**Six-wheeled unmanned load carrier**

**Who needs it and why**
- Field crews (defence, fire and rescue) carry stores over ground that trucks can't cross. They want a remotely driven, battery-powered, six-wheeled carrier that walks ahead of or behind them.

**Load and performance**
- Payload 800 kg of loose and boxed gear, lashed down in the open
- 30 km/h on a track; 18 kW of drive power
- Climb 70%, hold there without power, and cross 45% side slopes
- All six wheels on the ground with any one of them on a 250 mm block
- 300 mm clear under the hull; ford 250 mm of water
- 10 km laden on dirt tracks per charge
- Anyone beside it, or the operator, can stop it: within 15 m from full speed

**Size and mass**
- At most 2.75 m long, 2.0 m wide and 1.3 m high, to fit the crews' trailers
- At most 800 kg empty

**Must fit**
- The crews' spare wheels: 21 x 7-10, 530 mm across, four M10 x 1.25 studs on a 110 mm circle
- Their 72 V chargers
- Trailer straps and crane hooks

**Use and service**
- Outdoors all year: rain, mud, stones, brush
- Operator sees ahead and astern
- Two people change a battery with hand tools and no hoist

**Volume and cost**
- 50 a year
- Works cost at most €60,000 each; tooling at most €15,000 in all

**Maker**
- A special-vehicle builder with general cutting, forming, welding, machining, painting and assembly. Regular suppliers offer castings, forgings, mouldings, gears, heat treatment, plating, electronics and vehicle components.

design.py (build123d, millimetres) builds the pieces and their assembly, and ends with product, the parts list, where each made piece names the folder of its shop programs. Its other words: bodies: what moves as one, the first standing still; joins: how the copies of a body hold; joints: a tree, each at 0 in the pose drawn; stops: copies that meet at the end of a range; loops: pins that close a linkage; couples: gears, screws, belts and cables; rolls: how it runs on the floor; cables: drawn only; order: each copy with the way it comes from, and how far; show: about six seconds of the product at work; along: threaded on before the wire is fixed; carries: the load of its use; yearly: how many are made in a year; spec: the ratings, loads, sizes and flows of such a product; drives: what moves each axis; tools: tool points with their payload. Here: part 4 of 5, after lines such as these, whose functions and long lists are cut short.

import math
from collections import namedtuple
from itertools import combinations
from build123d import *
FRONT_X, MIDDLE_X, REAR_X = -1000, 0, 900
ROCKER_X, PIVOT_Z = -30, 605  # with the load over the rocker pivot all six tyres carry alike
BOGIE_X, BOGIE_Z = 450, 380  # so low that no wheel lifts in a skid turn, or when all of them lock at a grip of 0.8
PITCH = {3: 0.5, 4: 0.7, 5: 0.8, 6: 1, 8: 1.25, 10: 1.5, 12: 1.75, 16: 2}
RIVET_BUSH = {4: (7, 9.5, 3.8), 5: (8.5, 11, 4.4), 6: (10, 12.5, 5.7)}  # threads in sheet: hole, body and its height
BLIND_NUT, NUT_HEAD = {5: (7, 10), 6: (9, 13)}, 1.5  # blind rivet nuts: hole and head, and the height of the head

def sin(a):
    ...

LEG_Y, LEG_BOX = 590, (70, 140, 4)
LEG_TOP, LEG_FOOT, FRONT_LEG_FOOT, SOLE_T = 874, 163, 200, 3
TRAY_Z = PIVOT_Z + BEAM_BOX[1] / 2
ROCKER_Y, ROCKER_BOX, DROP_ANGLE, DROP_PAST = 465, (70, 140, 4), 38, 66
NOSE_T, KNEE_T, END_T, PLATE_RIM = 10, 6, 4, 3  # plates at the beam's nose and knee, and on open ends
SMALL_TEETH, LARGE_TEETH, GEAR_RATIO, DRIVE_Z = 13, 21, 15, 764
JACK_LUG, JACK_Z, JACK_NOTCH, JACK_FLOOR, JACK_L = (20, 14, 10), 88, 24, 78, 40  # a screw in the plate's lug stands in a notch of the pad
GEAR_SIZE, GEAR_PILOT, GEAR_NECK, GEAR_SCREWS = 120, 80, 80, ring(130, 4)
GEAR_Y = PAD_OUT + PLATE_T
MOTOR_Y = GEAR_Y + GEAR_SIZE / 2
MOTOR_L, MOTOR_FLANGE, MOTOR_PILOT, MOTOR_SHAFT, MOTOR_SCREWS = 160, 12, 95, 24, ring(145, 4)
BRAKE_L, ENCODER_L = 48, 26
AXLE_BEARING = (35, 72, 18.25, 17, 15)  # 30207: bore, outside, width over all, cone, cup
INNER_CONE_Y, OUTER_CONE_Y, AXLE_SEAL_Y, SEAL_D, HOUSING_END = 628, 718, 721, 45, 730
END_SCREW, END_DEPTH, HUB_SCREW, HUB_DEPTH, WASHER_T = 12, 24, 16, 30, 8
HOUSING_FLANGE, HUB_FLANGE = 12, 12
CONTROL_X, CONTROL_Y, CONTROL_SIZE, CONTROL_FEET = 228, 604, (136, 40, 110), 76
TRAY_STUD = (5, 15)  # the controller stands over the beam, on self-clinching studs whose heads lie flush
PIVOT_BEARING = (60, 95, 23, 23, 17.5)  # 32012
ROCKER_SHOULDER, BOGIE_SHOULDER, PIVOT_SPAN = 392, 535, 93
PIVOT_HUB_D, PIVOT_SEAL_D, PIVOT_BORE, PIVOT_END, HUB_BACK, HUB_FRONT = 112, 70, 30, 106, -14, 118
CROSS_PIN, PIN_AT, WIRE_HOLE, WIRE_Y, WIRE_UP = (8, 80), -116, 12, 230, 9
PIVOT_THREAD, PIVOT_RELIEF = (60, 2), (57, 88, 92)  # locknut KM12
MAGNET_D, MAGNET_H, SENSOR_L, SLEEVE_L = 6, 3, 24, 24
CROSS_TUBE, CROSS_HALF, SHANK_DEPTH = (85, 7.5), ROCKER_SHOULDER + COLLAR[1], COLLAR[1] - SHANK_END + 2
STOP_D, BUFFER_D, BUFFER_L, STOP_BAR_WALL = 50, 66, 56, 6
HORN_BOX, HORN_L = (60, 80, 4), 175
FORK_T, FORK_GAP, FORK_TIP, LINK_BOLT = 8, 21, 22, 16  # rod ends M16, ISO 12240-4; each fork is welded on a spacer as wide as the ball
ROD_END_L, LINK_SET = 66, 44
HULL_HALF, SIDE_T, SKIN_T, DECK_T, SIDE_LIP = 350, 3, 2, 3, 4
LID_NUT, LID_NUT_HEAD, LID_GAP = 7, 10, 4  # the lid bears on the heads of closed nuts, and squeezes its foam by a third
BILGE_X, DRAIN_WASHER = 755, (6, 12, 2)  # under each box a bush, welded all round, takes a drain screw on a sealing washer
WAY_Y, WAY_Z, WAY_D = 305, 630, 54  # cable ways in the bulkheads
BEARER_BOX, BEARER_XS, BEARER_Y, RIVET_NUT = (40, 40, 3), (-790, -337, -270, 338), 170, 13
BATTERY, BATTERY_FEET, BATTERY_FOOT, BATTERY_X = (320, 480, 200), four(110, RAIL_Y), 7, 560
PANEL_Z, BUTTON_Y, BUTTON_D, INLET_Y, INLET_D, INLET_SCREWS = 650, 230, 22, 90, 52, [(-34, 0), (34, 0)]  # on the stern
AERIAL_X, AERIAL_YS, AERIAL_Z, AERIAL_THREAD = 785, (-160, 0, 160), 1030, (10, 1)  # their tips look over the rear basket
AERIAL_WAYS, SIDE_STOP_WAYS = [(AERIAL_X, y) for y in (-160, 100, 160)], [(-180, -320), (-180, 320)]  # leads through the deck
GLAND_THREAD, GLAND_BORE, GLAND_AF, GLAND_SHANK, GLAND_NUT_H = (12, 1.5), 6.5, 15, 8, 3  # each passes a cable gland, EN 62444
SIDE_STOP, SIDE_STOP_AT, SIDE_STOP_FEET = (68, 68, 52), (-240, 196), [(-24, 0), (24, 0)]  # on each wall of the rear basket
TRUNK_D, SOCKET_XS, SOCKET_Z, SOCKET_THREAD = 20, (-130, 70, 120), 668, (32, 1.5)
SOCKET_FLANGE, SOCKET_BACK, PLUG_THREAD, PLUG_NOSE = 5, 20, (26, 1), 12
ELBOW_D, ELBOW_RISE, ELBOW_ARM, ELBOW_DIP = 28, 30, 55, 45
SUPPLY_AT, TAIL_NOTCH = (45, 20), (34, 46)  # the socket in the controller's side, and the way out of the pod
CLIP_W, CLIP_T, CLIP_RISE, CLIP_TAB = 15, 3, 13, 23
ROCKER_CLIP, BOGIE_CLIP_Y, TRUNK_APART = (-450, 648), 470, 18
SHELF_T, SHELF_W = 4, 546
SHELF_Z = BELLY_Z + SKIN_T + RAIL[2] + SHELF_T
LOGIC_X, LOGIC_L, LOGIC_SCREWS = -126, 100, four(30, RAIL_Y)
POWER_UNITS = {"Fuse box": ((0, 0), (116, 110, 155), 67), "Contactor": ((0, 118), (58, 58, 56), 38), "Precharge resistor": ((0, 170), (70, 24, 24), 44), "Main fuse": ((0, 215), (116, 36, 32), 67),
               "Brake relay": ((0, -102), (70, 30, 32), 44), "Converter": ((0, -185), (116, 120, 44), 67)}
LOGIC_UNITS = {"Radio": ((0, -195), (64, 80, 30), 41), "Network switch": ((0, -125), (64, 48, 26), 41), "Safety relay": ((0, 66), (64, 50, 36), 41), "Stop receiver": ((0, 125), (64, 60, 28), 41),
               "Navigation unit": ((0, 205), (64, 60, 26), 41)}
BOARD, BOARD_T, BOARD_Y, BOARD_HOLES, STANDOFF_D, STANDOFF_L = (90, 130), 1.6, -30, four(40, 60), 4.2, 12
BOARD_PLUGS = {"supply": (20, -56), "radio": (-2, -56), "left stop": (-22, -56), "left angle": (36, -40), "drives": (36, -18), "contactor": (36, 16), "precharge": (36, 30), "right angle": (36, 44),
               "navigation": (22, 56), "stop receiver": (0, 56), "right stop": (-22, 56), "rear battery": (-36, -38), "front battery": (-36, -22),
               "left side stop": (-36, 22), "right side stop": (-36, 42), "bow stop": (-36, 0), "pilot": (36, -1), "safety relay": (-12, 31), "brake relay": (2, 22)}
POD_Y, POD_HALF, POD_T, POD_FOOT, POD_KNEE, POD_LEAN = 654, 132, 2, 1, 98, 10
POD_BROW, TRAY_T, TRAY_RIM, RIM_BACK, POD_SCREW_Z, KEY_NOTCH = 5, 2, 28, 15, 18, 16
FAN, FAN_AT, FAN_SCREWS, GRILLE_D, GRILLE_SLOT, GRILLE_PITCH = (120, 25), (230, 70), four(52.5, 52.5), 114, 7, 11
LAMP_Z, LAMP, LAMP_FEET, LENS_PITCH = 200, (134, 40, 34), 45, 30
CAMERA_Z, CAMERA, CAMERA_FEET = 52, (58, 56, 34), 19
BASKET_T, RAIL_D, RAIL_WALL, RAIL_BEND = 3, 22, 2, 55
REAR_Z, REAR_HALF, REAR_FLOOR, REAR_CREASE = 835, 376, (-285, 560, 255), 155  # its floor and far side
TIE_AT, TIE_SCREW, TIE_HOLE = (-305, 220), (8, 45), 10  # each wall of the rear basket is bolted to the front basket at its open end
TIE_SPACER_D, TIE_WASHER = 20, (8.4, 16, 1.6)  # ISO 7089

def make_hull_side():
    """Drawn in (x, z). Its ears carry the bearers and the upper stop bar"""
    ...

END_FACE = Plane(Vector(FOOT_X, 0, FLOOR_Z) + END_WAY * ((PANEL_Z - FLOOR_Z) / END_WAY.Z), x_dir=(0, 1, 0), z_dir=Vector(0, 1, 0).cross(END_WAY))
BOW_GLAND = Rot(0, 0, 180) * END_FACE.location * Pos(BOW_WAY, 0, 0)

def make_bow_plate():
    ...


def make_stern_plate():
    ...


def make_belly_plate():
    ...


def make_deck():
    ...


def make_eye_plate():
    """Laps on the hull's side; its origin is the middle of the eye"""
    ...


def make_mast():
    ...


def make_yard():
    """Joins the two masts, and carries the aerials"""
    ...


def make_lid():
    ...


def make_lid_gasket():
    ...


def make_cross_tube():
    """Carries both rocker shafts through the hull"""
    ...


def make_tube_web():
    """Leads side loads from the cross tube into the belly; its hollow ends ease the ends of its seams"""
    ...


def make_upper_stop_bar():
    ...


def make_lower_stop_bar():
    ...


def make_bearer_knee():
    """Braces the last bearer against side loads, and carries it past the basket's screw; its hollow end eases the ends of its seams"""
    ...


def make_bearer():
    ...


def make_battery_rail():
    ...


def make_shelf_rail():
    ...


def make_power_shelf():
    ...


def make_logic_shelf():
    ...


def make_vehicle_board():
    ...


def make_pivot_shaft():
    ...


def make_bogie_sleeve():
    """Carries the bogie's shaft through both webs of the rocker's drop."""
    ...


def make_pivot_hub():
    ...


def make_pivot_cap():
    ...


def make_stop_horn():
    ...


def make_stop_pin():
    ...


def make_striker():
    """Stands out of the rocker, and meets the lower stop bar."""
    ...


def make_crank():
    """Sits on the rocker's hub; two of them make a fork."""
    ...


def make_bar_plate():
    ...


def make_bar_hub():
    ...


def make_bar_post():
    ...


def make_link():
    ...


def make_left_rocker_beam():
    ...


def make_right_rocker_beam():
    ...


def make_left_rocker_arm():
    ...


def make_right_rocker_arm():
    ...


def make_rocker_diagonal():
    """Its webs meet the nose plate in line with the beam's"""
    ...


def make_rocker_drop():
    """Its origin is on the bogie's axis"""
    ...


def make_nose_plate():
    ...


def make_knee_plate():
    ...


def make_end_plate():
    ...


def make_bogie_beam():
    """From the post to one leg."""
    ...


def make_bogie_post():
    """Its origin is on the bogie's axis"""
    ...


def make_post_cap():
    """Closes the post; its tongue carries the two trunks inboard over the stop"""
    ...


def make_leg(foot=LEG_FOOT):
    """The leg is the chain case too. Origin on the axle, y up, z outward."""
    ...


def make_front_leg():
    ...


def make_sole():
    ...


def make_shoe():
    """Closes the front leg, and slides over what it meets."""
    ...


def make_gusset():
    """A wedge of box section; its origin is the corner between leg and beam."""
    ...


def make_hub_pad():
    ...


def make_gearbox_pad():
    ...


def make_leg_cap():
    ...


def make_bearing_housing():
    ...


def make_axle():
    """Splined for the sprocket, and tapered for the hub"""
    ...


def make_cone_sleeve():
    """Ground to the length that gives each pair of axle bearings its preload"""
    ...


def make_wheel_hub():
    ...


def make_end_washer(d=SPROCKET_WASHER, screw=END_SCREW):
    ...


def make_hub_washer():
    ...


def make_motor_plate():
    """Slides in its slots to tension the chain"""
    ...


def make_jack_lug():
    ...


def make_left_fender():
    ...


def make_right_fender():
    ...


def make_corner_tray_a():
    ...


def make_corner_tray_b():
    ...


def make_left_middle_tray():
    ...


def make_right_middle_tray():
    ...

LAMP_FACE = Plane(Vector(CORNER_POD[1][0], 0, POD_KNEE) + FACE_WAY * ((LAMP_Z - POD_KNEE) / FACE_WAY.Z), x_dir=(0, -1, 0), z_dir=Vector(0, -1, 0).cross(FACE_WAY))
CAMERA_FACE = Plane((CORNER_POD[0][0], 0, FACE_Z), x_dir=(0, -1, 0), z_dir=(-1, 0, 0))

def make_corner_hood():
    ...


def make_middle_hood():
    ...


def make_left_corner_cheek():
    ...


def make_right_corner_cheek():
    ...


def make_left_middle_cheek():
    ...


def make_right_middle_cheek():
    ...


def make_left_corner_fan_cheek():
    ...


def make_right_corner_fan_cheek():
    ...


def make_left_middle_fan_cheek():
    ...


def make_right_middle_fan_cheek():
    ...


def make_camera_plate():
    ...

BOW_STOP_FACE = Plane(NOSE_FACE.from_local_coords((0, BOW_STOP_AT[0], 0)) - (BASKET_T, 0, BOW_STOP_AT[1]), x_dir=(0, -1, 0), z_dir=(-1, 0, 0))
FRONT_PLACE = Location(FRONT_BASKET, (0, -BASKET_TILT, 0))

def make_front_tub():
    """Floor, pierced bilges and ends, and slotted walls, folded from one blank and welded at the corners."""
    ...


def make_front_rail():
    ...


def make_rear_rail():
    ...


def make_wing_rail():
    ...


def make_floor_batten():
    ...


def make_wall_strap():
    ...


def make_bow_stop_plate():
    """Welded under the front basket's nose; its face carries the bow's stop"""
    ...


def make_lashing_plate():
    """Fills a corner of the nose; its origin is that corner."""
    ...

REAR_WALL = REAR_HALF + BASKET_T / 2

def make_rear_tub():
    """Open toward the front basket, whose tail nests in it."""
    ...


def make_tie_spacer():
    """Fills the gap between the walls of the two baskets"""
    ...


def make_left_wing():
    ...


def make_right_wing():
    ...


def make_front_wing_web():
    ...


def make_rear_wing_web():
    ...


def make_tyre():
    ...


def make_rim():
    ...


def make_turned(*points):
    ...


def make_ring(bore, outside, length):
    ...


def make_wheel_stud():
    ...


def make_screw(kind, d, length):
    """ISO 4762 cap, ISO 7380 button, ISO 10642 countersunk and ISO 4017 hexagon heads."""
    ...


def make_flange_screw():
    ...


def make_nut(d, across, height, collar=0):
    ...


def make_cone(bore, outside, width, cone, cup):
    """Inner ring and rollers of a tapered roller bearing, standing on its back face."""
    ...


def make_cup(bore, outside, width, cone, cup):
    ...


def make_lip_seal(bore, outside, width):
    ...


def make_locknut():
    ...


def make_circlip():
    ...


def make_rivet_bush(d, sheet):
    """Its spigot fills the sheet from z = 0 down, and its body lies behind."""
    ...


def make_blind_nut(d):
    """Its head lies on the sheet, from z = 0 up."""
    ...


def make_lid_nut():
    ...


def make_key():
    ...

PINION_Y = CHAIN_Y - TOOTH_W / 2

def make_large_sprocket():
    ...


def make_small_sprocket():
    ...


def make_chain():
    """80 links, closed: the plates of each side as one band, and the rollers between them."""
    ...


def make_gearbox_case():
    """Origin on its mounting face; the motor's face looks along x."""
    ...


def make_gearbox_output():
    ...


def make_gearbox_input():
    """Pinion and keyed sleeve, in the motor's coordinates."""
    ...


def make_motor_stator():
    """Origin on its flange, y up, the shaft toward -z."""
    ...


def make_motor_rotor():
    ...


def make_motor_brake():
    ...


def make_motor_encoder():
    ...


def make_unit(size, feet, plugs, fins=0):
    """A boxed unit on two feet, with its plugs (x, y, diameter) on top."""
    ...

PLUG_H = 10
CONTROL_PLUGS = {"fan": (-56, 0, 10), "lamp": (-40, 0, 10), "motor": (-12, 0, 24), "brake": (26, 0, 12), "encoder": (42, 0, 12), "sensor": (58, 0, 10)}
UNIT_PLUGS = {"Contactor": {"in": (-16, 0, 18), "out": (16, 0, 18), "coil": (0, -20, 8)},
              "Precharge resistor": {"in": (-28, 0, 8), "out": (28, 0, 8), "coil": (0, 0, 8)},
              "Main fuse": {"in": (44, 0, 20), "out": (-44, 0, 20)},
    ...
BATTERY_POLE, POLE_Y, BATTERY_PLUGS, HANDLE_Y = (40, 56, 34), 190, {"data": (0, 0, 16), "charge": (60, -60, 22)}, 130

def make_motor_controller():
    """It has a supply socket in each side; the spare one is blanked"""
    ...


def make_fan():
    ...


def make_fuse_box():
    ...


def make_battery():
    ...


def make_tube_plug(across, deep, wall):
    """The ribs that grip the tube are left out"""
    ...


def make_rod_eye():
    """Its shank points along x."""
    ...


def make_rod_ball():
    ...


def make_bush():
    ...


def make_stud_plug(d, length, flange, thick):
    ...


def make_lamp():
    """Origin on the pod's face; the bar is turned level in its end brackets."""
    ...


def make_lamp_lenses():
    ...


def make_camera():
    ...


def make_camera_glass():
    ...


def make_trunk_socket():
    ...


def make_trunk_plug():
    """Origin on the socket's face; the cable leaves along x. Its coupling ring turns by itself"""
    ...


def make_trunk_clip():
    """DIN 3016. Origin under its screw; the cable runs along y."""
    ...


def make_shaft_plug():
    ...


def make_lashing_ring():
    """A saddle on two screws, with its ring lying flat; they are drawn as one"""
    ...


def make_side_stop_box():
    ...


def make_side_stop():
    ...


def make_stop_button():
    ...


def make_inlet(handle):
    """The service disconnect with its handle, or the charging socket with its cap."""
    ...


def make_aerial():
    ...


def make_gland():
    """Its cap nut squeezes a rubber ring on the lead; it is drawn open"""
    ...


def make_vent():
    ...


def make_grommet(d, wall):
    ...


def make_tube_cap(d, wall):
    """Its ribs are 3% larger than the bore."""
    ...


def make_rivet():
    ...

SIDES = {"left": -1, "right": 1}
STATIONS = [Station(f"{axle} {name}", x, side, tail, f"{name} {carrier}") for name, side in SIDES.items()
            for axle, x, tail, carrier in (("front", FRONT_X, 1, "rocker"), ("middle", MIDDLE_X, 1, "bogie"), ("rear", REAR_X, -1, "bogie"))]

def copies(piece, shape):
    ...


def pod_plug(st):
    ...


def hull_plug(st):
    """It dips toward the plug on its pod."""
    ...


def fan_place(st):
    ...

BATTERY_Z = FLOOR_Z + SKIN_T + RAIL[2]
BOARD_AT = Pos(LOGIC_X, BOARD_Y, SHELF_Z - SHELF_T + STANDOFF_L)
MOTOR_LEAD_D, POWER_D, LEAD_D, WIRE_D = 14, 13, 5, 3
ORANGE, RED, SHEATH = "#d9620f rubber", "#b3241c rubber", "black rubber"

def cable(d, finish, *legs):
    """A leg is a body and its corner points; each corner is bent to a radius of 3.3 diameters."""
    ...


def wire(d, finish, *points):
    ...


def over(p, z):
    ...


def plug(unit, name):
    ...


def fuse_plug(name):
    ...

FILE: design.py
def board_plug(name):
    return (BOARD_AT * Pos(*BOARD_PLUGS[name], BOARD_T)).position


def down_to(end, z):
    return over(end, z), end

def up_from(start, z):
    return start, over(start, z)


def wire_station(st):
    side, body = st.side, st.carrier

    def pod(x, y, z):
        return Vector(st.x + st.tail * x, side * y, TRAY_Z + z)

    def socket(name):
        return pod(CONTROL_X + CONTROL_PLUGS[name][0], CONTROL_Y, TRAY_T + CONTROL_SIZE[2] + PLUG_H)

    def at(x, y, z):
        return Vector(x, side * y, z)

    start, near, far = fuse_plug(st.name), hull_plug(st), pod_plug(st)
    back = near.offset(-SOCKET_FLANGE - SOCKET_BACK).origin
    wire(TRUNK_D, SHEATH, start, *[(back.X, start.Y, SOCKET_Z)] * (st.x == FRONT_X), back)
    first, last = (elbow.from_local_coords((ELBOW_ARM, 0, ELBOW_RISE)) for elbow in (near, far))
    lane, sag = abs(first.Y), {FRONT_X: 528, MIDDLE_X: 475, REAR_X: 440}[st.x]
    dip = ("hull", first, first + near.x_dir * ((first.Z - sag) / sin(ELBOW_DIP)))
    if st.x == FRONT_X:
        (x, z), y = ROCKER_CLIP, ROCKER_Y - ROCKER_BOX[0] / 2 - NUT_HEAD - CLIP_RISE
        cable(TRUNK_D, SHEATH, dip, (body, at(x + 60, y, z), at(x - 25, y, z), at(x - 130, y, last.Z), at(x - 130, POD_Y, last.Z), last))
    else:
        x, z = BOGIE_X - st.tail * TRUNK_APART, TRAY_Z + END_T + NUT_HEAD + CLIP_RISE
        cable(TRUNK_D, SHEATH, dip, (body.replace("bogie", "rocker"), at(x, lane, sag)), (body, at(x, lane, z), at(x, BOGIE_CLIP_Y + 30, z), at(x, POD_Y, last.Z), last))
    for name, d, finish, x, half, z in (("motor", MOTOR_LEAD_D, ORANGE, MOTOR_L - 24, 25, 69), ("brake", LEAD_D, SHEATH, MOTOR_L + 22, 15, 65), ("encoder", LEAD_D, SHEATH, MOTOR_L + BRAKE_L + 12, 12, 61)):
        cable(d, finish, (body, *up_from(socket(name), DRIVE_Z + z), *[pod(GEAR_NECK + x, MOTOR_Y - half - gap, DRIVE_Z - TRAY_Z + z) for gap in (20, 0)]))
    # The leads of fan, lamp and camera are long enough for the pod to be lifted by 150, where a hand reaches their plugs.
    fan = (fan_place(st) * Pos(0, -40, -POD_T - FAN[1] / 2)).position - (st.tail * FAN[0] / 2, 0, 0)
    turn = fan - (st.tail * 70, 0, 0)
    cable(4, SHEATH, (body, fan, turn, over(turn, TRAY_Z + 180), pod(100, CONTROL_Y, 180), *down_to(socket("fan"), TRAY_Z + 180)))
    if st.x == MIDDLE_X:  # the bogie's sensor: its lead leaves on the pivot's axis, and is tied along the trunks
        z, y, top = BOGIE_Z + WIRE_UP, lane - 16, TAIL_NOTCH[1] - 5
        cable(WIRE_D, SHEATH, (body.replace("bogie", "rocker"), at(BOGIE_X, BOGIE_SHOULDER + PIVOT_END - SENSOR_L, z), at(BOGIE_X, y, z)),
              (body, pod(BOGIE_X, y, top), pod(BOGIE_X, POD_Y, top), pod(318, POD_Y, top), pod(318, CONTROL_Y, top), pod(318, CONTROL_Y, 150), *down_to(socket("sensor"), TRAY_Z + 150)))
    else:  # the camera's lead branches off the trunk in its plug, and off the socket again inside the hull
        lamp, behind = LAMP_FACE.origin, LAMP_FACE.offset(-50).origin
        cable(LEAD_D, SHEATH, (body, *up_from(socket("lamp"), TRAY_Z + behind.Z), pod(150, POD_Y, behind.Z), pod(behind.X, POD_Y, behind.Z), pod(lamp.X, POD_Y, lamp.Z)))
        face, branch, low = CAMERA_FACE.origin.X - POD_T, far.from_local_coords((-(ELBOW_D + 1) / 2, 0, ELBOW_RISE)), TRAY_T + SUPPLY_AT[1]
        cable(4, SHEATH, (body, branch, pod(200, POD_Y, low), pod(130, 634, low), pod(130, 634, 200), pod(90, POD_Y + 14, 200), pod(face + 14, POD_Y + 14, 200), pod(face + 14, POD_Y, CAMERA_Z), pod(face, POD_Y, CAMERA_Z)))
        z, port = SOCKET_Z + (TRUNK_D + LEAD_D + 1) / 2, plug("Network switch", st.name)
        wire(LEAD_D, SHEATH, over(back, z), (back.X, back.Y - side * 24, z), (back.X, back.Y - side * 60, z + 9), *down_to(port, z + 9))


def wire_hull():
    top, low, high, cross = BATTERY_Z + BATTERY[2], WAY_Z - 12, WAY_Z + 10, PIVOT_Z + CROSS_TUBE[0] / 2 + 5

    def pole(end, s, face=-1):
        return Vector(end * (BATTERY_X + face * BATTERY_POLE[0] / 2), s * POLE_Y, low)

    def from_pack(end, s):
        return [pole(end, s), (end * 480, s * POLE_Y, low), (end * 390, s * WAY_Y, low), (end * 280, s * WAY_Y, low)]

    def pack_plug(end, name):
        x, y, _ = BATTERY_PLUGS[name]
        return Vector(end * BATTERY_X + x, y, top + PLUG_H)

    def behind(y, depth, more=60):
        return [END_FACE.from_local_coords((y, 0, -z)) for z in (depth, depth + more)]

    def forward(s, k, z):
        """Through the rear bulkhead, along the hull's side under the cross tube, and up to the height z."""
        y, way, floor, x = s * (WAY_Y + 16), WAY_Z + 9 * (k - 1), SHELF_Z + 6 + 9 * k, LOGIC_X + 12 * (k - 1)
        return [(400, y, way), (280 - 4 * k, y, way), (200 - 4 * k, y, floor), (x, y, floor), (x, y, z)]

    floor = SHELF_Z + 11
    wire(POWER_D, RED, *from_pack(-1, 1), (-200, WAY_Y, floor), (200, WAY_Y, floor), *from_pack(1, 1)[::-1])
    wire(POWER_D, RED, *behind(INLET_Y + 13, 40), pole(1, 1, 1) + (50, 0, 0), pole(1, 1, 1))
    wire(POWER_D, RED, *behind(INLET_Y - 13, 40), (500, INLET_Y - 13, high), (390, WAY_Y, high), (250, WAY_Y, high), *down_to(plug("Main fuse", "in"), high))
    wire(POWER_D, RED, *up_from(plug("Main fuse", "out"), high), *down_to(plug("Contactor", "in"), high))
    wire(POWER_D, RED, *up_from(plug("Contactor", "out"), fuse_plug("plus").Z), fuse_plug("plus"))
    front, rear = fuse_plug("front minus"), fuse_plug("rear minus")
    wire(POWER_D, SHEATH, *from_pack(-1, -1), (-200, -WAY_Y, floor), (front.X, -WAY_Y, floor), (front.X, -WAY_Y, front.Z), front)
    wire(POWER_D, SHEATH, *from_pack(1, -1), (rear.X, -WAY_Y + 40, rear.Z), rear)
    wire(10, ORANGE, *behind(11 - INLET_Y, 40, 40), *down_to(pack_plug(1, "charge"), 660))
    y, z = 15 - WAY_Y, WAY_Z + 6
    wire(10, ORANGE, *behind(-11 - INLET_Y, 40, 40), (520, y + 30, 670), (400, y, z), (295, y, z), (225, y + 10, floor), (-225, y + 10, floor), (-295, y, z), (-400, y, z), (-470, -180, 660), *down_to(pack_plug(-1, "charge"), 660))
    wire(4, SHEATH, *behind(-INLET_Y, 40, 30), (680, -INLET_Y, 688), (480, -WAY_Y, 688), (400, -WAY_Y, z + 12), (280, -WAY_Y, z + 12), (200, -WAY_Y + 50, 690), (200, -75, 694), (0, -75, 694),
         (LOGIC_X + 22, -62, 694), (LOGIC_X + 22, -62, 600), *down_to(board_plug("pilot"), 600))
    for name in ("in", "out"):
        stud = plug("Contactor", name) + (0, 9, -PLUG_H / 2)
        wire(4, RED, *up_from(plug("Precharge resistor", name), stud.Z), stud)
    stud, inlet = plug("Main fuse", "out") + (-10, 0, -PLUG_H / 2), plug("Converter", "plus")
    wire(4, RED, stud, (22, stud.Y, stud.Z), (22, inlet.Y, PIVOT_Z), *down_to(inlet, PIVOT_Z))
    wire(6, RED, *up_from(plug("Converter", "brakes"), PIVOT_Z + 2), *down_to(plug("Brake relay", "in"), PIVOT_Z + 2))
    wire(6, RED, *up_from(plug("Brake relay", "out"), fuse_plug("brakes").Z), fuse_plug("brakes"))
    for name, socket, d in (("minus", "converter minus", 4), ("drives", "12 V", 8)):
        wire(d, SHEATH, *up_from(plug("Converter", name), fuse_plug(socket).Z), fuse_plug(socket))
    for unit, name, socket in (("Converter", "board", "supply"), ("Contactor", "coil", "contactor"), ("Precharge resistor", "coil", "precharge"), ("Brake relay", "coil", "brake relay")):
        start = plug(unit, name)
        wire(LEAD_D, SHEATH, *up_from(start, cross), (ROCKER_X - 35, start.Y, cross), *down_to(board_plug(socket), 620))
    start = fuse_plug("bus")
    wire(6, SHEATH, start, (ROCKER_X - 35, start.Y, start.Z), *down_to(board_plug("drives"), start.Z))
    wire(LEAD_D, SHEATH, *up_from(plug("Network switch", "radio"), 592), *down_to(plug("Radio", "video"), 592))
    for unit, socket, d, z in (("Radio", "radio", LEAD_D, 590), ("Safety relay", "safety relay", 8, 608), ("Stop receiver", "stop receiver", LEAD_D, 590), ("Navigation unit", "navigation", LEAD_D, 590)):
        wire(d, SHEATH, *up_from(plug(unit, "board"), z), *down_to(board_plug(socket), z))
    for (name, s), way in zip(SIDES.items(), SIDE_STOP_WAYS):
        z = PIVOT_Z + WIRE_UP
        wire(WIRE_D, SHEATH, (ROCKER_X, s * (ROCKER_SHOULDER + PIVOT_END - SENSOR_L), z), (ROCKER_X, s * (WIRE_Y + 30), z), (ROCKER_X, s * WIRE_Y, PIVOT_Z), (LOGIC_X + 36, s * WIRE_Y, PIVOT_Z), *down_to(board_plug(f"{name} angle"), PIVOT_Z))
        wire(LEAD_D, SHEATH, *behind(s * BUTTON_Y, 45, 30), (680, s * (WAY_Y + 16), WAY_Z - 9), *forward(s, 0, 620)[1:], *down_to(board_plug(f"{name} stop"), 620))
        box = Vector(SIDE_STOP_AT[0], s * (REAR_WALL + SIDE_STOP[2] / 2), REAR_Z + SIDE_STOP_AT[1] - SIDE_STOP[1] / 2 - PLUG_H)
        wire(LEAD_D, SHEATH, *up_from(box, 950), (*way, 870), (*way, 675), *down_to(board_plug(f"{name} side stop"), 675))
    for y, way, s, k, unit, z in zip(AERIAL_YS, AERIAL_WAYS, (-1, 1, 1), (2, 2, 1), ("Radio", "Stop receiver", "Navigation unit"), (600, 600, 585)):
        along_yard = [(AERIAL_X, y, AERIAL_Z - 26), (*way, AERIAL_Z - 26)] * (y != way[1])
        wire(4, SHEATH, (AERIAL_X, y, AERIAL_Z - 10), *along_yard, (*way, 670 + 5 * k), (480, s * (WAY_Y - 20), 670 + 5 * k), *forward(s, k, z), *down_to(plug(unit, "aerial"), z))
    wire(LEAD_D, SHEATH, *up_from(pack_plug(1, "data"), 650), (480, 20 - WAY_Y, 650), *forward(-1, 1, 625), *down_to(board_plug("rear battery"), 625))
    wire(LEAD_D, SHEATH, *up_from(pack_plug(-1, "data"), 684), (-480, -WAY_Y, 684), (-400, -WAY_Y, high), (-280, -WAY_Y, high), *down_to(board_plug("front battery"), high))
    outlet, end = FRONT_PLACE * BOW_STOP_FACE.location * Pos(0, -SIDE_STOP[1] / 2 - PLUG_H, SIDE_STOP[2] / 2), board_plug("bow stop")
    wire(LEAD_D, SHEATH, outlet.position, (outlet * Pos(0, -30, 0)).position, *[(BOW_GLAND * Pos(0, 0, z)).position for z in (60, -60)],
         (-700, 300, 650), (-400, WAY_Y, high), (-280, WAY_Y, high), (-230, end.Y, high), *down_to(end, high))


wire_hull()
for station in STATIONS:
    wire_station(station)

# ================================================================ pieces
BLACK, OLIVE, BASKET, ZINC = "#1d1f21 paint", "#85806a paint", "#5a5647 paint", "zinc steel"
WHEEL = "utility wheel 21x7-10, 10-ply block tread on a steel rim 4/110, rated 600 kg at 30 km/h"
GEARBOX = "bevel planetary gearbox 15:1, frame 120, 7600 rpm top at its input, 600 N m peak, 1000 N m in a stop, splined shaft 32 on tapered rollers for 20 kN radial"
MOTOR = "sealed permanent-magnet motor 72 V 3 kW, 12 N m to 2400 rpm, 40 N m peak, 7600 rpm top, with 40 N m spring brake and its latching hand release, encoder and thermistor"
LAMP_BAR, DRIVING_CAMERA, ROD_END = "LED lamp bar 12 V 20 W", "Ethernet driving camera 12 V 3 W", "heavy rod end M16 male, 60 kN"
BOXED_STOP = "mushroom stop button with two break contacts, in a sealed box with a plug"


def made(folder, material, finish, *threads):
    return {"folder": folder, "material": material, "finish": finish} | ({"threads": list(threads)} if threads else {})


def bought(name, grams, finish, material="plastic", *threads):
    return {"bought": name, "grams": grams, "finish": finish, "material": material} | ({"threads": list(threads)} if threads else {})


def thread(male, d, pitch, start, end, x=0, y=0):
    return {"male": male, "d": d, "pitch": pitch, "from": [x, y, start], "to": [x, y, end]}


GEARBOX_THREADS = [thread(False, 8, PITCH[8], 0, 18, x, y) for x, y in GEAR_SCREWS] + [
    thread(False, 8, PITCH[8], 0, 0) | {"from": [GEAR_NECK, y, GEAR_SIZE / 2 + z], "to": [GEAR_NECK - 18, y, GEAR_SIZE / 2 + z]} for y, z in MOTOR_SCREWS]
SUPPLY_THREADS = [thread(False, *PLUG_THREAD, 0, 0) | {end: [SUPPLY_AT[0], s * (CONTROL_SIZE[1] / 2 - depth), SUPPLY_AT[1]] for end, depth in (("from", 0), ("to", PLUG_NOSE + 2))} for s in (-1, 1)]

if __name__ == "__main__":
    assembly = Compound(children=[
        *copies("Hull side", make_hull_side()),  # Hull side
        *copies("Bow plate", make_bow_plate()),  # Bow plate
        *copies("Stern plate", make_stern_plate()),  # Stern plate
        *copies("Belly plate", make_belly_plate()),  # Belly plate
        *copies("Deck", make_deck()),  # Deck
        *copies("Cross tube", make_cross_tube()),  # Cross tube
        *copies("Upper stop bar", make_upper_stop_bar()),  # Upper stop bar
        *copies("Lower stop bar", make_lower_stop_bar()),  # Lower stop bar
        *copies("Bearer knee", make_bearer_knee()),  # Bearer knee
        *copies("Bearer", make_bearer()),  # Bearer
        *copies("Battery rail", make_battery_rail()),  # Battery rail
        *copies("Shelf rail", make_shelf_rail()),  # Shelf rail
        *copies("Bar post", make_bar_post()),  # Bar post
        *copies("Eye plate", make_eye_plate()),  # Eye plate
        *copies("Mast", make_mast()),  # Mast
        *copies("Yard", make_yard()),  # Yard
        *copies("Lid", make_lid()),  # Lid
        *copies("Lid gasket", make_lid_gasket()),  # Lid gasket
        *copies("Power shelf", make_power_shelf()),  # Power shelf
        *copies("Logic shelf", make_logic_shelf()),  # Logic shelf
        *copies("Vehicle board", make_vehicle_board()),  # Vehicle board
        *copies("Pivot shaft", make_pivot_shaft()),  # Pivot shaft
        *copies("Bogie sleeve", make_bogie_sleeve()),  # Bogie sleeve
        *copies("Pivot hub", make_pivot_hub()),  # Pivot hub
        *copies("Pivot cap", make_pivot_cap()),  # Pivot cap
        *copies("Stop horn", make_stop_horn()),  # Stop horn
        *copies("Stop pin", make_stop_pin()),  # Stop pin
        *copies("Striker", make_striker()),  # Striker
        *copies("Crank", make_crank()),  # Crank
        *copies("Bar plate", make_bar_plate()),  # Bar plate
        *copies("Bar hub", make_bar_hub()),  # Bar hub
        *copies("Link", make_link()),  # Link
        *copies("Left rocker beam", make_left_rocker_beam()),  # Left rocker beam
        *copies("Right rocker beam", make_right_rocker_beam()),  # Right rocker beam
        *copies("Left rocker arm", make_left_rocker_arm()),  # Left rocker arm
        *copies("Right rocker arm", make_right_rocker_arm()),  # Right rocker arm
        *copies("Rocker diagonal", make_rocker_diagonal()),  # Rocker diagonal
        *copies("Rocker drop", make_rocker_drop()),  # Rocker drop
        *copies("Nose plate", make_nose_plate()),  # Nose plate
        *copies("Knee plate", make_knee_plate()),  # Knee plate
        *copies("End plate", make_end_plate()),  # End plate
        *copies("Bogie beam", make_bogie_beam()),  # Bogie beam
        *copies("Bogie post", make_bogie_post()),  # Bogie post
        *copies("Post cap", make_post_cap()),  # Post cap
        *copies("Front leg", make_front_leg()),  # Front leg
        *copies("Leg", make_leg()),  # Leg
        *copies("Shoe", make_shoe()),  # Shoe
        *copies("Sole", make_sole()),  # Sole
        *copies("Gusset", make_gusset()),  # Gusset
        *copies("Hub pad", make_hub_pad()),  # Hub pad
        *copies("Gearbox pad", make_gearbox_pad()),  # Gearbox pad
        *copies("Leg cap", make_leg_cap()),  # Leg cap
        *copies("Bearing housing", make_bearing_housing()),  # Bearing housing
        *copies("Axle", make_axle()),  # Axle
        *copies("Cone sleeve", make_cone_sleeve()),  # Cone sleeve
        *copies("Wheel hub", make_wheel_hub()),  # Wheel hub
        *copies("End washer", make_end_washer()),  # End washer
        *copies("Hub washer", make_hub_washer()),  # Hub washer
        *copies("Motor plate", make_motor_plate()),  # Motor plate
        *copies("Jack lug", make_jack_lug()),  # Jack lug
        *copies("Left fender", make_left_fender()),  # Left fender
        *copies("Right fender", make_right_fender()),  # Right fender
        *copies("Corner tray A", make_corner_tray_a()),  # Corner tray A
        *copies("Corner tray B", make_corner_tray_b()),  # Corner tray B
        *copies("Left middle tray", make_left_middle_tray()),  # Left middle tray
        *copies("Right middle tray", make_right_middle_tray()),  # Right middle tray
        *copies("Corner hood", make_corner_hood()),  # Corner hood
        *copies("Left corner cheek", make_left_corner_cheek()),  # Left corner cheek
        *copies("Right corner cheek", make_right_corner_cheek()),  # Right corner cheek
        *copies("Left corner fan cheek", make_left_corner_fan_cheek()),  # Left corner fan cheek
        *copies("Right corner fan cheek", make_right_corner_fan_cheek()),  # Right corner fan cheek
        *copies("Middle hood", make_middle_hood()),  # Middle hood
        *copies("Left middle cheek", make_left_middle_cheek()),  # Left middle cheek
        *copies("Right middle cheek", make_right_middle_cheek()),  # Right middle cheek
        *copies("Left middle fan cheek", make_left_middle_fan_cheek()),  # Left middle fan cheek
        *copies("Right middle fan cheek", make_right_middle_fan_cheek()),  # Right middle fan cheek
        *copies("Camera plate", make_camera_plate()),  # Camera plate
        *copies("Front tub", make_front_tub()),  # Front tub
        *copies("Front rail", make_front_rail()),  # Front rail
        *copies("Floor batten", make_floor_batten()),  # Floor batten
        *copies("Wall strap", make_wall_strap()),  # Wall strap
        *copies("Lashing plate", make_lashing_plate()),  # Lashing plate
        *copies("Rear tub", make_rear_tub()),  # Rear tub
        *copies("Rear rail", make_rear_rail()),  # Rear rail
        *copies("Left wing", make_left_wing()),  # Left wing
        *copies("Right wing", make_right_wing()),  # Right wing
        *copies("Wing rail", make_wing_rail()),  # Wing rail
        *copies("Tube web", make_tube_web()),  # Tube web
        *copies("Front wing web", make_front_wing_web()),  # Front wing web
        *copies("Rear wing web", make_rear_wing_web()),  # Rear wing web
        *copies("Tie spacer", make_tie_spacer()),  # Tie spacer
        *copies("Bow stop plate", make_bow_stop_plate()),  # Bow stop plate
        *copies("Tyre", make_tyre()),  # Tyre
        *copies("Rim", make_rim()),  # Rim
        *copies("Wheel stud", make_wheel_stud()),  # Wheel stud
        *copies("Wheel nut", make_nut(10, 17, 11)),  # Wheel nut
        *copies("Axle bearing cone", make_cone(*AXLE_BEARING)),  # Axle bearing cone
        *copies("Axle bearing cup", make_cup(*AXLE_BEARING)),  # Axle bearing cup
        *copies("Axle seal", make_lip_seal(SEAL_D, AXLE_BEARING[1], 8)),  # Axle seal
        *copies("Key", make_key()),  # Key
        *copies("Large sprocket", make_large_sprocket()),  # Large sprocket
        *copies("Small sprocket", make_small_sprocket()),  # Small sprocket
        *copies("Chain", make_chain()),  # Chain
        *copies("Gearbox case", make_gearbox_case()),  # Gearbox case
        *copies("Gearbox output", make_gearbox_output()),  # Gearbox output
        *copies("Gearbox input", make_gearbox_input()),  # Gearbox input
        *copies("Motor stator", make_motor_stator()),  # Motor stator
        *copies("Motor rotor", make_motor_rotor()),  # Motor rotor
        *copies("Motor brake", make_motor_brake()),  # Motor brake
        *copies("Motor encoder", make_motor_encoder()),  # Motor encoder
        *copies("Motor controller", make_motor_controller()),  # Motor controller
        *copies("Fan", make_fan()),  # Fan
        *copies("Leg plug", make_tube_plug(*LEG_BOX)),  # Leg plug
        *copies("Horn plug", make_tube_plug(*HORN_BOX)),  # Horn plug
        *copies("Shaft plug", make_shaft_plug()),  # Shaft plug
        *copies("Lamp", make_lamp()),  # Lamp
        *copies("Lamp lenses", make_lamp_lenses()),  # Lamp lenses
        *copies("Camera", make_camera()),  # Camera
        *copies("Camera glass", make_camera_glass()),  # Camera glass
        *copies("Pivot bearing cone", make_cone(*PIVOT_BEARING)),  # Pivot bearing cone
        *copies("Pivot bearing cup", make_cup(*PIVOT_BEARING)),  # Pivot bearing cup
        *copies("Pivot seal", make_lip_seal(PIVOT_SEAL_D, PIVOT_BEARING[1], 10)),  # Pivot seal
        *copies("Pivot locknut", make_locknut()),  # Pivot locknut
        *copies("Angle sensor", make_stud_plug(PIVOT_BORE - 0.1, SENSOR_L, 36, 2)),  # Angle sensor
        *copies("Sensor magnet", make_turned((0, 0), (MAGNET_D / 2, 0), (MAGNET_D / 2, MAGNET_H), (0, MAGNET_H))),  # Sensor magnet
        *copies("Buffer", make_ring(0.97 * STOP_D, BUFFER_D, BUFFER_L)),  # Buffer
        *copies("Bar bush", make_bush()),  # Bar bush
        *copies("Rod end eye", make_rod_eye()),  # Rod end eye
        *copies("Rod end ball", make_rod_ball()),  # Rod end ball
        *copies("Link locknut", make_nut(LINK_BOLT, 24, 8)),  # Link locknut
        *copies("Link bolt", make_screw("hexagon", 16, 60)),  # Link bolt
        *copies("Link bolt nut", make_nut(LINK_BOLT, 24, 14.8, 4.8)),  # Link bolt nut
        *copies("Battery", make_battery()),  # Battery
        *copies("Fuse box", make_fuse_box()),  # Fuse box
        *copies("Contactor", make_unit(*POWER_UNITS["Contactor"][1:], UNIT_PLUGS["Contactor"].values())),  # Contactor
        *copies("Precharge resistor", make_unit(*POWER_UNITS["Precharge resistor"][1:], UNIT_PLUGS["Precharge resistor"].values())),  # Precharge resistor
        *copies("Main fuse", make_unit(*POWER_UNITS["Main fuse"][1:], UNIT_PLUGS["Main fuse"].values())),  # Main fuse
        *copies("Brake relay", make_unit(*POWER_UNITS["Brake relay"][1:], UNIT_PLUGS["Brake relay"].values())),  # Brake relay
        *copies("Converter", make_unit(*POWER_UNITS["Converter"][1:], UNIT_PLUGS["Converter"].values())),  # Converter
        *copies("Radio", make_unit(*LOGIC_UNITS["Radio"][1:], UNIT_PLUGS["Radio"].values())),  # Radio
        *copies("Network switch", make_unit(*LOGIC_UNITS["Network switch"][1:], UNIT_PLUGS["Network switch"].values())),  # Network switch
        *copies("Safety relay", make_unit(*LOGIC_UNITS["Safety relay"][1:], UNIT_PLUGS["Safety relay"].values())),  # Safety relay
        *copies("Stop receiver", make_unit(*LOGIC_UNITS["Stop receiver"][1:], UNIT_PLUGS["Stop receiver"].values())),  # Stop receiver
        *copies("Navigation unit", make_unit(*LOGIC_UNITS["Navigation unit"][1:], UNIT_PLUGS["Navigation unit"].values())),  # Navigation unit
        *copies("Stop button", make_stop_button()),  # Stop button
        *copies("Stop button nut", make_nut(BUTTON_D, 28, 6)),  # Stop button nut
        *copies("Side stop box", make_side_stop_box()),  # Side stop box
        *copies("Side stop", make_side_stop()),  # Side stop
        *copies("Lashing ring", make_lashing_ring()),  # Lashing ring
        *copies("Service disconnect", make_inlet(True)),  # Service disconnect
        *copies("Charging socket", make_inlet(False)),  # Charging socket
        *copies("Aerial", make_aerial()),  # Aerial
        *copies("Trunk socket", make_trunk_socket()),  # Trunk socket
        *copies("Trunk plug", make_trunk_plug()),  # Trunk plug
        *copies("Trunk clip", make_trunk_clip()),  # Trunk clip
        *copies("Socket nut", make_nut(SOCKET_THREAD[0], 38, 5)),  # Socket nut
        *copies("Grommet", make_grommet(WAY_D, SKIN_T)),  # Grommet
        *copies("Wire sleeve", make_ring(5, 1.03 * WIRE_HOLE, SLEEVE_L)),  # Wire sleeve
        *copies("Cable gland", make_gland()),  # Cable gland
        *copies("Vent", make_vent()),  # Vent
        *copies("Gland nut", make_nut(GLAND_THREAD[0], GLAND_AF, GLAND_NUT_H)),  # Gland nut
        *copies("Stop bar cap", make_tube_cap(STOP_D, STOP_BAR_WALL)),  # Stop bar cap
        *copies("Rail cap", make_tube_cap(RAIL_D, RAIL_WALL)),  # Rail cap
        *copies("Rivet nut", make_ring(10, RIVET_NUT, 16)),  # Rivet nut
        *copies("Panel bush", make_rivet_bush(4, POD_T)),  # Panel bush
        *copies("Tray stud", make_turned((0, 0), (TRAY_STUD[0] / 2, 0), (TRAY_STUD[0] / 2, TRAY_STUD[1]), (0, TRAY_STUD[1]))),  # Tray stud
        *copies("Controller nut", make_nut(TRAY_STUD[0], 8, 4.7, 1.5)),  # Controller nut
        *copies("Sole bush", make_rivet_bush(5, SOLE_T)),  # Sole bush
        *copies("Drain bush", make_rivet_bush(6, SKIN_T)),  # Drain bush
        *copies("Pod nut", make_blind_nut(5)),  # Pod nut
        *copies("Clip nut", make_blind_nut(6)),  # Clip nut
        *copies("Fender bush", make_rivet_bush(6, TRAY_T)),  # Fender bush
        *copies("Shelf bush", make_rivet_bush(5, SHELF_T)),  # Shelf bush
        *copies("Lid nut", make_lid_nut()),  # Lid nut
        *copies("Aerial nut", make_nut(AERIAL_THREAD[0], 16, 5)),  # Aerial nut
        *copies("Circlip", make_circlip()),  # Circlip
        *copies("Cross pin", make_ring(CROSS_PIN[0] - 3, *CROSS_PIN)),  # Cross pin
        *copies("Ring nut", make_nut(6, 10, 5.2, 1.8)),  # Ring nut
        *copies("Strap rivet", make_rivet()),  # Strap rivet
        *copies("Standoff", make_ring(3, STANDOFF_D, STANDOFF_L)),  # Standoff
        *copies("Plate screw", make_flange_screw()),  # Plate screw
        *copies("Housing screw", make_screw("cap", 12, 25)),  # Housing screw
        *copies("End screw", make_screw("cap", END_SCREW, 30)),  # End screw
        *copies("Hub screw", make_screw("hexagon", HUB_SCREW, 35)),  # Hub screw
        *copies("Jack screw", make_screw("cap", 6, JACK_L)),  # Jack screw
        *copies("Pivot cap screw", make_screw("button", 4, 10)),  # Pivot cap screw
        *copies("Gearbox screw", make_screw("sunk", 8, 25)),  # Gearbox screw
        *copies("Motor screw", make_screw("cap", 8, 25)),  # Motor screw
        *copies("Battery screw", make_screw("cap", 8, 16)),  # Battery screw
        *copies("Shelf screw", make_screw("cap", 6, 12)),  # Shelf screw
        *copies("Unit screw", make_screw("cap", 5, 10)),  # Unit screw
        *copies("Board screw", make_screw("cap", 3, 6)),  # Board screw
        *copies("Basket screw", make_screw("button", 10, 20)),  # Basket screw
        *copies("Fender screw", make_screw("button", 6, 10)),  # Fender screw
        *copies("Lid screw", make_screw("button", 5, 10)),  # Lid screw
        *copies("Lamp screw", make_screw("button", 5, 10)),  # Lamp screw
        *copies("Pod screw", make_screw("button", 5, 12)),  # Pod screw
        *copies("Sole screw", make_screw("button", 5, 12)),  # Sole screw
        *copies("Clip screw", make_screw("button", 6, 12)),  # Clip screw
        *copies("Ring screw", make_screw("button", 6, 20)),  # Ring screw
        *copies("Drain washer", make_ring(*DRAIN_WASHER)),  # Drain washer
        *copies("Drain screw", make_screw("button", 6, 10)),  # Drain screw
        *copies("Fan screw", make_screw("button", 4, 10)),  # Fan screw
        *copies("Side stop screw", make_screw("button", 4, 10)),  # Side stop screw
        *copies("Cap screw", make_screw("button", 4, 6)),  # Cap screw
        *copies("Face screw", make_screw("button", 4, 6)),  # Face screw
        *copies("Camera screw", make_screw("button", 4, 8)),  # Camera screw
        *copies("Inlet screw", make_screw("button", 4, 8)),  # Inlet screw
        *copies("Tie screw", make_screw("button", *TIE_SCREW)),  # Tie screw
        *copies("Tie washer", make_ring(*TIE_WASHER)),  # Tie washer
        *copies("Tie nut", make_nut(TIE_SCREW[0], 13, 6.8, 2.4)),  # Tie nut
    ])

product = {
    "name": "Six-wheeled rocker-bogie load carrier",
    "yearly": 50,
    "pieces": {
        "Hull side": made("hull_side", "structural steel S355", BLACK),
        "Bow plate": made("bow_plate", "mild steel S235", BLACK),
        "Stern plate": made("stern_plate", "mild steel S235", BLACK),
        "Belly plate": made("belly_plate", "mild steel S235", BLACK),
        "Deck": made("deck", "structural steel S355", BLACK),
        "Cross tube": made("cross_tube", "structural steel S355", BLACK),
        "Upper stop bar": made("upper_stop_bar", "structural steel S355", BLACK),
        "Lower stop bar": made("lower_stop_bar", "structural steel S355", BLACK),
        "Bearer knee": made("bearer_knee", "structural steel S355", BLACK),
        "Bearer": made("bearer", "structural steel S355", BLACK),
        "Battery rail": made("battery_rail", "mild steel S235", BLACK),
        "Shelf rail": made("shelf_rail", "mild steel S235", BLACK),
        "Bar post": made("bar_post", "structural steel S355", BLACK),
        "Eye plate": made("eye_plate", "structural steel S355", BLACK),
        "Mast": made("mast", "mild steel S235", BLACK),
        "Yard": made("yard", "mild steel S235", BLACK),
        "Lid": made("lid", "aluminium 5052-H32", BLACK),
        "Lid gasket": made("lid_gasket", "foam", "black rubber"),
        "Power shelf": made("power_shelf", "aluminium 5052-H32", "aluminium"),
        "Logic shelf": made("logic_shelf", "aluminium 5052-H32", "aluminium"),
        "Vehicle board": made("vehicle_board", "FR4", "green plastic"),
        "Pivot shaft": made("pivot_shaft", "alloy steel 42CrMo4", BLACK, thread(True, *PIVOT_THREAD, PIVOT_RELIEF[2], PIVOT_END)),
        "Bogie sleeve": made("bogie_sleeve", "structural steel S355", BLACK),
        "Pivot hub": made("pivot_hub", "structural steel S355", BLACK),
        "Pivot cap": made("pivot_cap", "aluminium 6061-T6", BLACK),
        "Stop horn": made("stop_horn", "structural steel S355", BLACK),
        "Stop pin": made("stop_pin", "structural steel S355", BLACK),
        "Striker": made("striker", "structural steel S355", BLACK),

        "Crank": made("crank", "structural steel S355", BLACK),
        "Bar plate": made("bar_plate", "structural steel S355", BLACK),
        "Bar hub": made("bar_hub", "structural steel S355", BLACK),
        "Link": made("link", "steel C45", ZINC),
        "Left rocker beam": made("left_rocker_beam", "structural steel S355", BLACK),
        "Right rocker beam": made("right_rocker_beam", "structural steel S355", BLACK),
        "Left rocker arm": made("left_rocker_arm", "structural steel S355", BLACK),
        "Right rocker arm": made("right_rocker_arm", "structural steel S355", BLACK),
        "Rocker diagonal": made("rocker_diagonal", "structural steel S355", BLACK),
        "Rocker drop": made("rocker_drop", "structural steel S355", BLACK),
        "Nose plate": made("nose_plate", "structural steel S355", BLACK),
        "Knee plate": made("knee_plate", "structural steel S355", BLACK),
        "End plate": made("end_plate", "structural steel S355", BLACK),
        "Bogie beam": made("bogie_beam", "structural steel S355", BLACK),
        "Bogie post": made("bogie_post", "structural steel S355", BLACK),
        "Post cap": made("post_cap", "structural steel S355", BLACK),
        "Front leg": made("front_leg", "structural steel S355", BLACK),
        "Leg": made("leg", "structural steel S355", BLACK),
        "Shoe": made("shoe", "mild steel S235", BLACK),
        "Sole": made("sole", "mild steel S235", BLACK),
        "Gusset": made("gusset", "structural steel S355", BLACK),
        "Hub pad": made("hub_pad", "structural steel S355", BLACK),
        "Gearbox pad": made("gearbox_pad", "structural steel S355", BLACK),
        "Leg cap": made("leg_cap", "aluminium 5052-H32", BLACK),
        "Bearing housing": made("bearing_housing", "aluminium 6061-T6", BLACK),
        "Axle": made("axle", "alloy steel 42CrMo4", "steel"),
        "Cone sleeve": made("cone_sleeve", "steel C45", "steel"),
        "Wheel hub": made("wheel_hub", "steel C45", BLACK),
        "End washer": made("end_washer", "structural steel S355", ZINC),
        "Hub washer": made("hub_washer", "structural steel S355", BLACK),
        "Motor plate": made("motor_plate", "structural steel S355", ZINC),
        "Jack lug": made("jack_lug", "mild steel S235", ZINC),
        "Left fender": made("left_fender", "aluminium 5052-H32", BLACK),
        "Right fender": made("right_fender", "aluminium 5052-H32", BLACK),
        "Corner tray A": made("corner_tray_a", "structural steel S355", BLACK),
        "Corner tray B": made("corner_tray_b", "structural steel S355", BLACK),
        "Left middle tray": made("left_middle_tray", "structural steel S355", BLACK),
        "Right middle tray": made("right_middle_tray", "structural steel S355", BLACK),
        "Corner hood": made("corner_hood", "aluminium 5052-H32", OLIVE),
        "Left corner cheek": made("left_corner_cheek", "aluminium 5052-H32", OLIVE),
        "Right corner cheek": made("right_corner_cheek", "aluminium 5052-H32", OLIVE),
        "Left corner fan cheek": made("left_corner_fan_cheek", "aluminium 5052-H32", OLIVE),
        "Right corner fan cheek": made("right_corner_fan_cheek", "aluminium 5052-H32", OLIVE),
        "Middle hood": made("middle_hood", "aluminium 5052-H32", OLIVE),
        "Left middle cheek": made("left_middle_cheek", "aluminium 5052-H32", OLIVE),
        "Right middle cheek": made("right_middle_cheek", "aluminium 5052-H32", OLIVE),
        "Left middle fan cheek": made("left_middle_fan_cheek", "aluminium 5052-H32", OLIVE),
        "Right middle fan cheek": made("right_middle_fan_cheek", "aluminium 5052-H32", OLIVE),
        "Camera plate": made("camera_plate", "aluminium 5052-H32", OLIVE),
        "Front tub": made("front_tub", "aluminium 5052-H32", BASKET),
        "Front rail": made("front_rail", "aluminium 6061-T4", BASKET),
        "Floor batten": made("floor_batten", "aluminium 6061-T6", BASKET),
        "Wall strap": made("wall_strap", "aluminium 5052-H32", BASKET),
        "Lashing plate": made("lashing_plate", "aluminium 5052-H32", BASKET),
        "Rear tub": made("rear_tub", "aluminium 5052-H32", BASKET),
        "Rear rail": made("rear_rail", "aluminium 6061-T4", BASKET),
        "Left wing": made("left_wing", "aluminium 5052-H32", BASKET),
        "Right wing": made("right_wing", "aluminium 5052-H32", BASKET),
        "Wing rail": made("wing_rail", "aluminium 6061-T4", BASKET),
        "Tube web": made("tube_web", "structural steel S355", BLACK),
        "Front wing web": made("front_wing_web", "aluminium 5052-H32", BASKET),
        "Rear wing web": made("rear_wing_web", "aluminium 5052-H32", BASKET),
        "Tie spacer": made("tie_spacer", "aluminium 6061-T6", BASKET),
        "Bow stop plate": made("bow_stop_plate", "aluminium 5052-H32", BASKET),
        "Tyre": bought(WHEEL, 7500, "#2b2c2c rubber", "rubber"),
        "Rim": bought(WHEEL, 3600, OLIVE, "steel"),
        "Wheel stud": bought("knurled wheel stud M10x1.25x34", 28, ZINC, "steel", thread(True, 10, 1.25, HUB_FLANGE, 34)),
        "Wheel nut": bought("wheel nut M10x1.25", 14, "blackened steel", "steel", thread(False, 10, 1.25, 0, 11)),
        "Axle bearing cone": bought("tapered roller bearing 30207", 220, "steel", "steel"),
        "Axle bearing cup": bought("tapered roller bearing 30207", 110, "steel", "steel"),
        "Axle seal": bought("double-lip shaft seal 45x72x8", 30, "black rubber", "rubber NBR"),
        "Key": bought("parallel key DIN 6885 A 10x8x40", 24, "steel", "steel"),
        "Large sprocket": bought("hardened sprocket 530, 21 teeth, splined JIS D 2001 35x21x1.5", 900, "blackened steel", "steel"),
        "Small sprocket": bought("hardened sprocket 530, 13 teeth, splined JIS D 2001 32x19x1.5", 420, "blackened steel", "steel"),
        "Chain": bought("endless sealed roller chain 530, pitch 15.875 mm, 80 links, 45 kN", 1650, "steel", "steel"),
        "Gearbox case": bought(GEARBOX, 4500, "aluminium", "aluminium", *GEARBOX_THREADS),
        "Gearbox output": bought(GEARBOX, 3200, "steel", "steel", thread(False, END_SCREW, PITCH[END_SCREW], PINION_Y + 1 - GEAR_Y, PINION_Y + 1 - GEAR_Y + END_DEPTH)),
        "Gearbox input": bought(GEARBOX, 200, "steel", "steel"),
        "Motor stator": bought(MOTOR, 5200, "dark grey paint", "aluminium"),
        "Motor rotor": bought(MOTOR, 2600, "steel", "steel"),
        "Motor brake": bought(MOTOR, 2000, ZINC, "steel"),
        "Motor encoder": bought(MOTOR, 150, "black plastic", "PA6"),
        "Motor controller": bought("sealed motor controller 72 V, 180 A peak, with feed-back limit, CAN, stop input, angle input, and brake, lamp and fan outputs", 1000, "aluminium", "aluminium", *SUPPLY_THREADS),
        "Fan": bought("sealed fan 120x25, 12 V 6 W, 180 m3/h, IP68", 220, "black plastic", "PBT-GF30", *[thread(False, 4, PITCH[4], 0, FAN[1], x, y) for x, y in FAN_SCREWS]),
        "Leg plug": bought("ribbed tube plug 140x70", 50, "black plastic", "LDPE"),
        "Horn plug": bought("ribbed tube plug 80x60", 25, "black plastic", "LDPE"),
        "Shaft plug": bought("ribbed sealing plug 30, pierced for a lead", 6, "black rubber", "TPE"),
        "Lamp": bought(LAMP_BAR, 380, "black paint", "aluminium", *[thread(False, 5, PITCH[5], 0, 10, x) for x in (-LAMP_FEET, LAMP_FEET)]),
        "Lamp lenses": bought(LAMP_BAR, 15, "chrome", "PC"),
        "Camera": bought(DRIVING_CAMERA, 160, "dark grey paint", "aluminium", *[thread(False, 4, PITCH[4], 0, 9, x) for x in (-CAMERA_FEET, CAMERA_FEET)]),
        "Camera glass": bought(DRIVING_CAMERA, 10, "clear", "glass"),
        "Pivot bearing cone": bought("tapered roller bearing 32012", 400, "steel", "steel"),
        "Pivot bearing cup": bought("tapered roller bearing 32012", 190, "steel", "steel"),
        "Pivot seal": bought("double-lip shaft seal 70x95x10", 50, "black rubber", "rubber NBR"),
        "Pivot locknut": bought("self-locking bearing nut M60x2", 170, "steel", "steel", thread(False, *PIVOT_THREAD, 0, 11)),
        "Angle sensor": bought("Hall angle sensor 5 V, body 30", 25, "black plastic", "PBT-GF30"),
        "Sensor magnet": bought("diametrically magnetised disc magnet 6x3, N35H", 0.6, "steel", "neodymium"),
        "Buffer": bought("polyurethane buffer sleeve 50x66x56", 100, "black rubber", "TPU"),
        "Bar bush": bought("self-lubricating flanged bronze bush 40x46x20", 80, "bronze", "bronze"),
        "Rod end eye": bought(ROD_END, 160, ZINC, "steel", {"male": True, "d": LINK_BOLT, "pitch": PITCH[LINK_BOLT], "from": [26, 0, 0], "to": [ROD_END_L, 0, 0]}),
        "Rod end ball": bought(ROD_END, 50, "steel", "steel"),
        "Link locknut": {"bought": "ISO4035 M16"},
        "Link bolt": {"bought": "ISO4017 M16x60"},
        "Link bolt nut": {"bought": "ISO7040 M16"},
        "Battery": bought("lithium battery pack 72 V 60 Ah, 200 A peak, with two handles, fuse, protection board and thermistors", 33000, "#2f4f7f paint", "aluminium"),
        "Fuse box": bought("fuse box with bus bars, six 80 A fuses for 150 V DC and twelve self-resetting 5 A breakers for 12 V", 1500, "dark grey plastic"),
        "Contactor": bought("sealed contactor 500 A 750 V DC with mirror contact, coil 12 V 2 W", 450, "black plastic"),
        "Precharge resistor": bought("precharge resistor 47 ohm 50 W with its relay", 90, "brass"),
        "Main fuse": bought("main fuse 300 A 150 V DC in its holder, with a 15 A tap", 260, "#c0281e plastic"),
        "Brake relay": bought("relay 12 V 30 A with a forcibly guided check contact", 110, "black plastic"),
        "Converter": bought("isolated converter 72 V to 12 V 40 A with input fuse", 1200, "aluminium"),
        "Radio": bought("Ethernet and CAN radio 12 V 10 W", 220, "dark grey plastic"),
        "Network switch": bought("five-port Ethernet switch, fed over its uplink, 2 W", 90, "dark grey plastic"),
        "Safety relay": bought("two-channel safety relay 12 V with forcibly guided contacts, instant and delayed by 2.5 s", 160, "yellow plastic"),
        "Stop receiver": bought("radio stop receiver 12 V with two contacts", 150, "yellow plastic"),
        "Navigation unit": bought("satellite and inertial unit 12 V 2 W", 130, "dark grey plastic"),
        "Stop button": bought("mushroom stop button 22 mm with two break contacts", 70, "#c0281e plastic", "PA6", thread(True, BUTTON_D, 1, 0, -14)),
        "Stop button nut": bought("panel nut M22x1", 8, "black plastic", "PA6", thread(False, BUTTON_D, 1, 0, 6)),
        "Side stop box": bought(BOXED_STOP, 160, "dark grey plastic", "PC", *[thread(False, 4, PITCH[4], 0, 9, x) for x, _ in SIDE_STOP_FEET]),
        "Side stop": bought(BOXED_STOP, 20, "#c0281e plastic", "PA6"),
        "Lashing ring": bought("lashing ring with two-hole saddle", 40, "blackened steel", "stainless steel 304"),
        "Service disconnect": bought("battery disconnect switch 96 V 400 A", 380, "#c0281e plastic", "PA6-GF30"),
        "Charging socket": bought("charging socket 100 V 50 A with pilot contact and cap", 180, "black plastic", "PA6-GF30"),
        "Aerial": bought("stub aerial with sealed M10x1 stud", 70, "black plastic", "PC", thread(True, *AERIAL_THREAD, 0, -10)),
        "Trunk socket": bought("keyed hybrid panel socket M32x1.5, 2 x 80 A and 12 signal poles, IP67", 70, "black plastic", "aluminium", thread(True, *SOCKET_THREAD, 0, -SOCKET_BACK),
                               thread(False, *PLUG_THREAD, SOCKET_FLANGE, SOCKET_FLANGE - PLUG_NOSE - 2)),
        "Trunk plug": bought("keyed hybrid angle plug with screw ring, 2 x 80 A and 12 signal poles, IP67", 110, "black plastic", "aluminium", thread(True, *PLUG_THREAD, 0, -PLUG_NOSE)),
        "Trunk clip": bought("rubber-lined cable clip DIN 3016, 20 x 15", 18, "black rubber", "steel"),
        "Socket nut": bought("locknut M32x1.5", 18, "brass", "brass", thread(False, *SOCKET_THREAD, 0, 5)),
        "Grommet": bought("grommet 54", 7, "black rubber", "rubber EPDM"),
        "Wire sleeve": bought("cable sleeve 5x12", 2, "black rubber", "rubber EPDM"),
        "Cable gland": bought("cable gland M12x1.5 for 3 to 6.5 mm with its sealing ring, IP68", 4, "black plastic", "PA6", thread(True, *GLAND_THREAD, 0, -GLAND_SHANK)),
        "Vent": bought("membrane vent M12x1.5 with its sealing ring, IP68", 3, "black plastic", "PA6", thread(True, *GLAND_THREAD, 0, -GLAND_SHANK)),
        "Gland nut": bought("locknut M12x1.5", 2, "brass", "brass", thread(False, *GLAND_THREAD, 0, GLAND_NUT_H)),
        "Stop bar cap": bought("ribbed tube plug 50", 10, "black rubber", "TPE"),
        "Rail cap": bought("ribbed tube plug 22", 2, "black rubber", "TPE"),
        "Rivet nut": bought("flush rivet nut M10", 7, ZINC, "steel", thread(False, 10, PITCH[10], 0, 16)),
        "Panel bush": bought("rivet bush M4 for 2 mm sheet", 2, "stainless steel", "stainless steel 303", thread(False, 4, PITCH[4], 0, -POD_T - RIVET_BUSH[4][2])),
        "Tray stud": {"bought": "STUD M5x15"},
        "Controller nut": {"bought": "ISO7040 M5"},
        "Sole bush": bought("rivet bush M5 for 3 mm sheet", 3, ZINC, "steel", thread(False, 5, PITCH[5], 0, -SOLE_T - RIVET_BUSH[5][2])),
        "Drain bush": bought("round weld bush M6 with a 2 mm pilot", 5, BLACK, "steel", thread(False, 6, PITCH[6], 0, -SKIN_T - RIVET_BUSH[6][2])),
        "Pod nut": bought("flat-head rivet nut M5", 2, ZINC, "steel", thread(False, 5, PITCH[5], NUT_HEAD, -11)),
        "Clip nut": bought("flat-head rivet nut M6", 4, ZINC, "steel", thread(False, 6, PITCH[6], NUT_HEAD, -11)),
        "Fender bush": bought("rivet bush M6 for 2 mm sheet", 5, ZINC, "steel", thread(False, 6, PITCH[6], 0, -TRAY_T - RIVET_BUSH[6][2])),
        "Shelf bush": bought("rivet bush M5 for 4 mm sheet", 4, "stainless steel", "stainless steel 303", thread(False, 5, PITCH[5], 0, -SHELF_T - RIVET_BUSH[5][2])),
        "Lid nut": bought("closed-end rivet nut M5 with a 4 mm spacer head", 4, ZINC, "steel", thread(False, 5, PITCH[5], LID_GAP, -8)),
        "Aerial nut": {"bought": "ISO4035 M10x1"},
        "Circlip": bought("circlip DIN 472 95x3", 50, "blackened steel", "spring steel"),
        "Cross pin": bought("spring pin ISO 8752 8x80", 18, "blackened steel", "spring steel"),
        "Ring nut": {"bought": "ISO7040 M6", "finish": "blackened steel"},
        "Strap rivet": {"bought": "RIVET 5x6", "material": "aluminium", "finish": "aluminium"},
        "Standoff": {"bought": "STANDOFF M3x12"},
        "Plate screw": bought("ribbed flange socket screw M12x20 10.9", 40, ZINC, "steel", thread(True, 12, PITCH[12], 0, -20)),
        "Housing screw": {"bought": "ISO4762 M12x25"},
        "End screw": bought("socket screw M12x30 10.9 with locking patch", 43, ZINC, "steel", thread(True, END_SCREW, PITCH[END_SCREW], 0, -30)),
        "Hub screw": bought("hexagon screw M16x35 10.9 with locking patch", 85, "blackened steel", "steel", thread(True, HUB_SCREW, PITCH[HUB_SCREW], 0, -35)),
        "Jack screw": bought(f"socket screw M6x{JACK_L} with locking patch", 11, ZINC, "steel", thread(True, 6, PITCH[6], 0, -JACK_L)),
        "Pivot cap screw": {"bought": "ISO7380 M4x10"},
        "Gearbox screw": {"bought": "ISO10642 M8x25"},
        "Motor screw": {"bought": "ISO4762 M8x25"},
        "Battery screw": {"bought": "ISO4762 M8x16"},
        "Shelf screw": {"bought": "ISO4762 M6x12"},
        "Unit screw": {"bought": "ISO4762 M5x10"},
        "Board screw": {"bought": "ISO4762 M3x6"},
        "Basket screw": {"bought": "ISO7380 M10x20"},
        "Fender screw": {"bought": "ISO7380 M6x10"},
        "Lid screw": {"bought": "ISO7380 M5x10"},
        "Lamp screw": {"bought": "ISO7380 M5x10"},
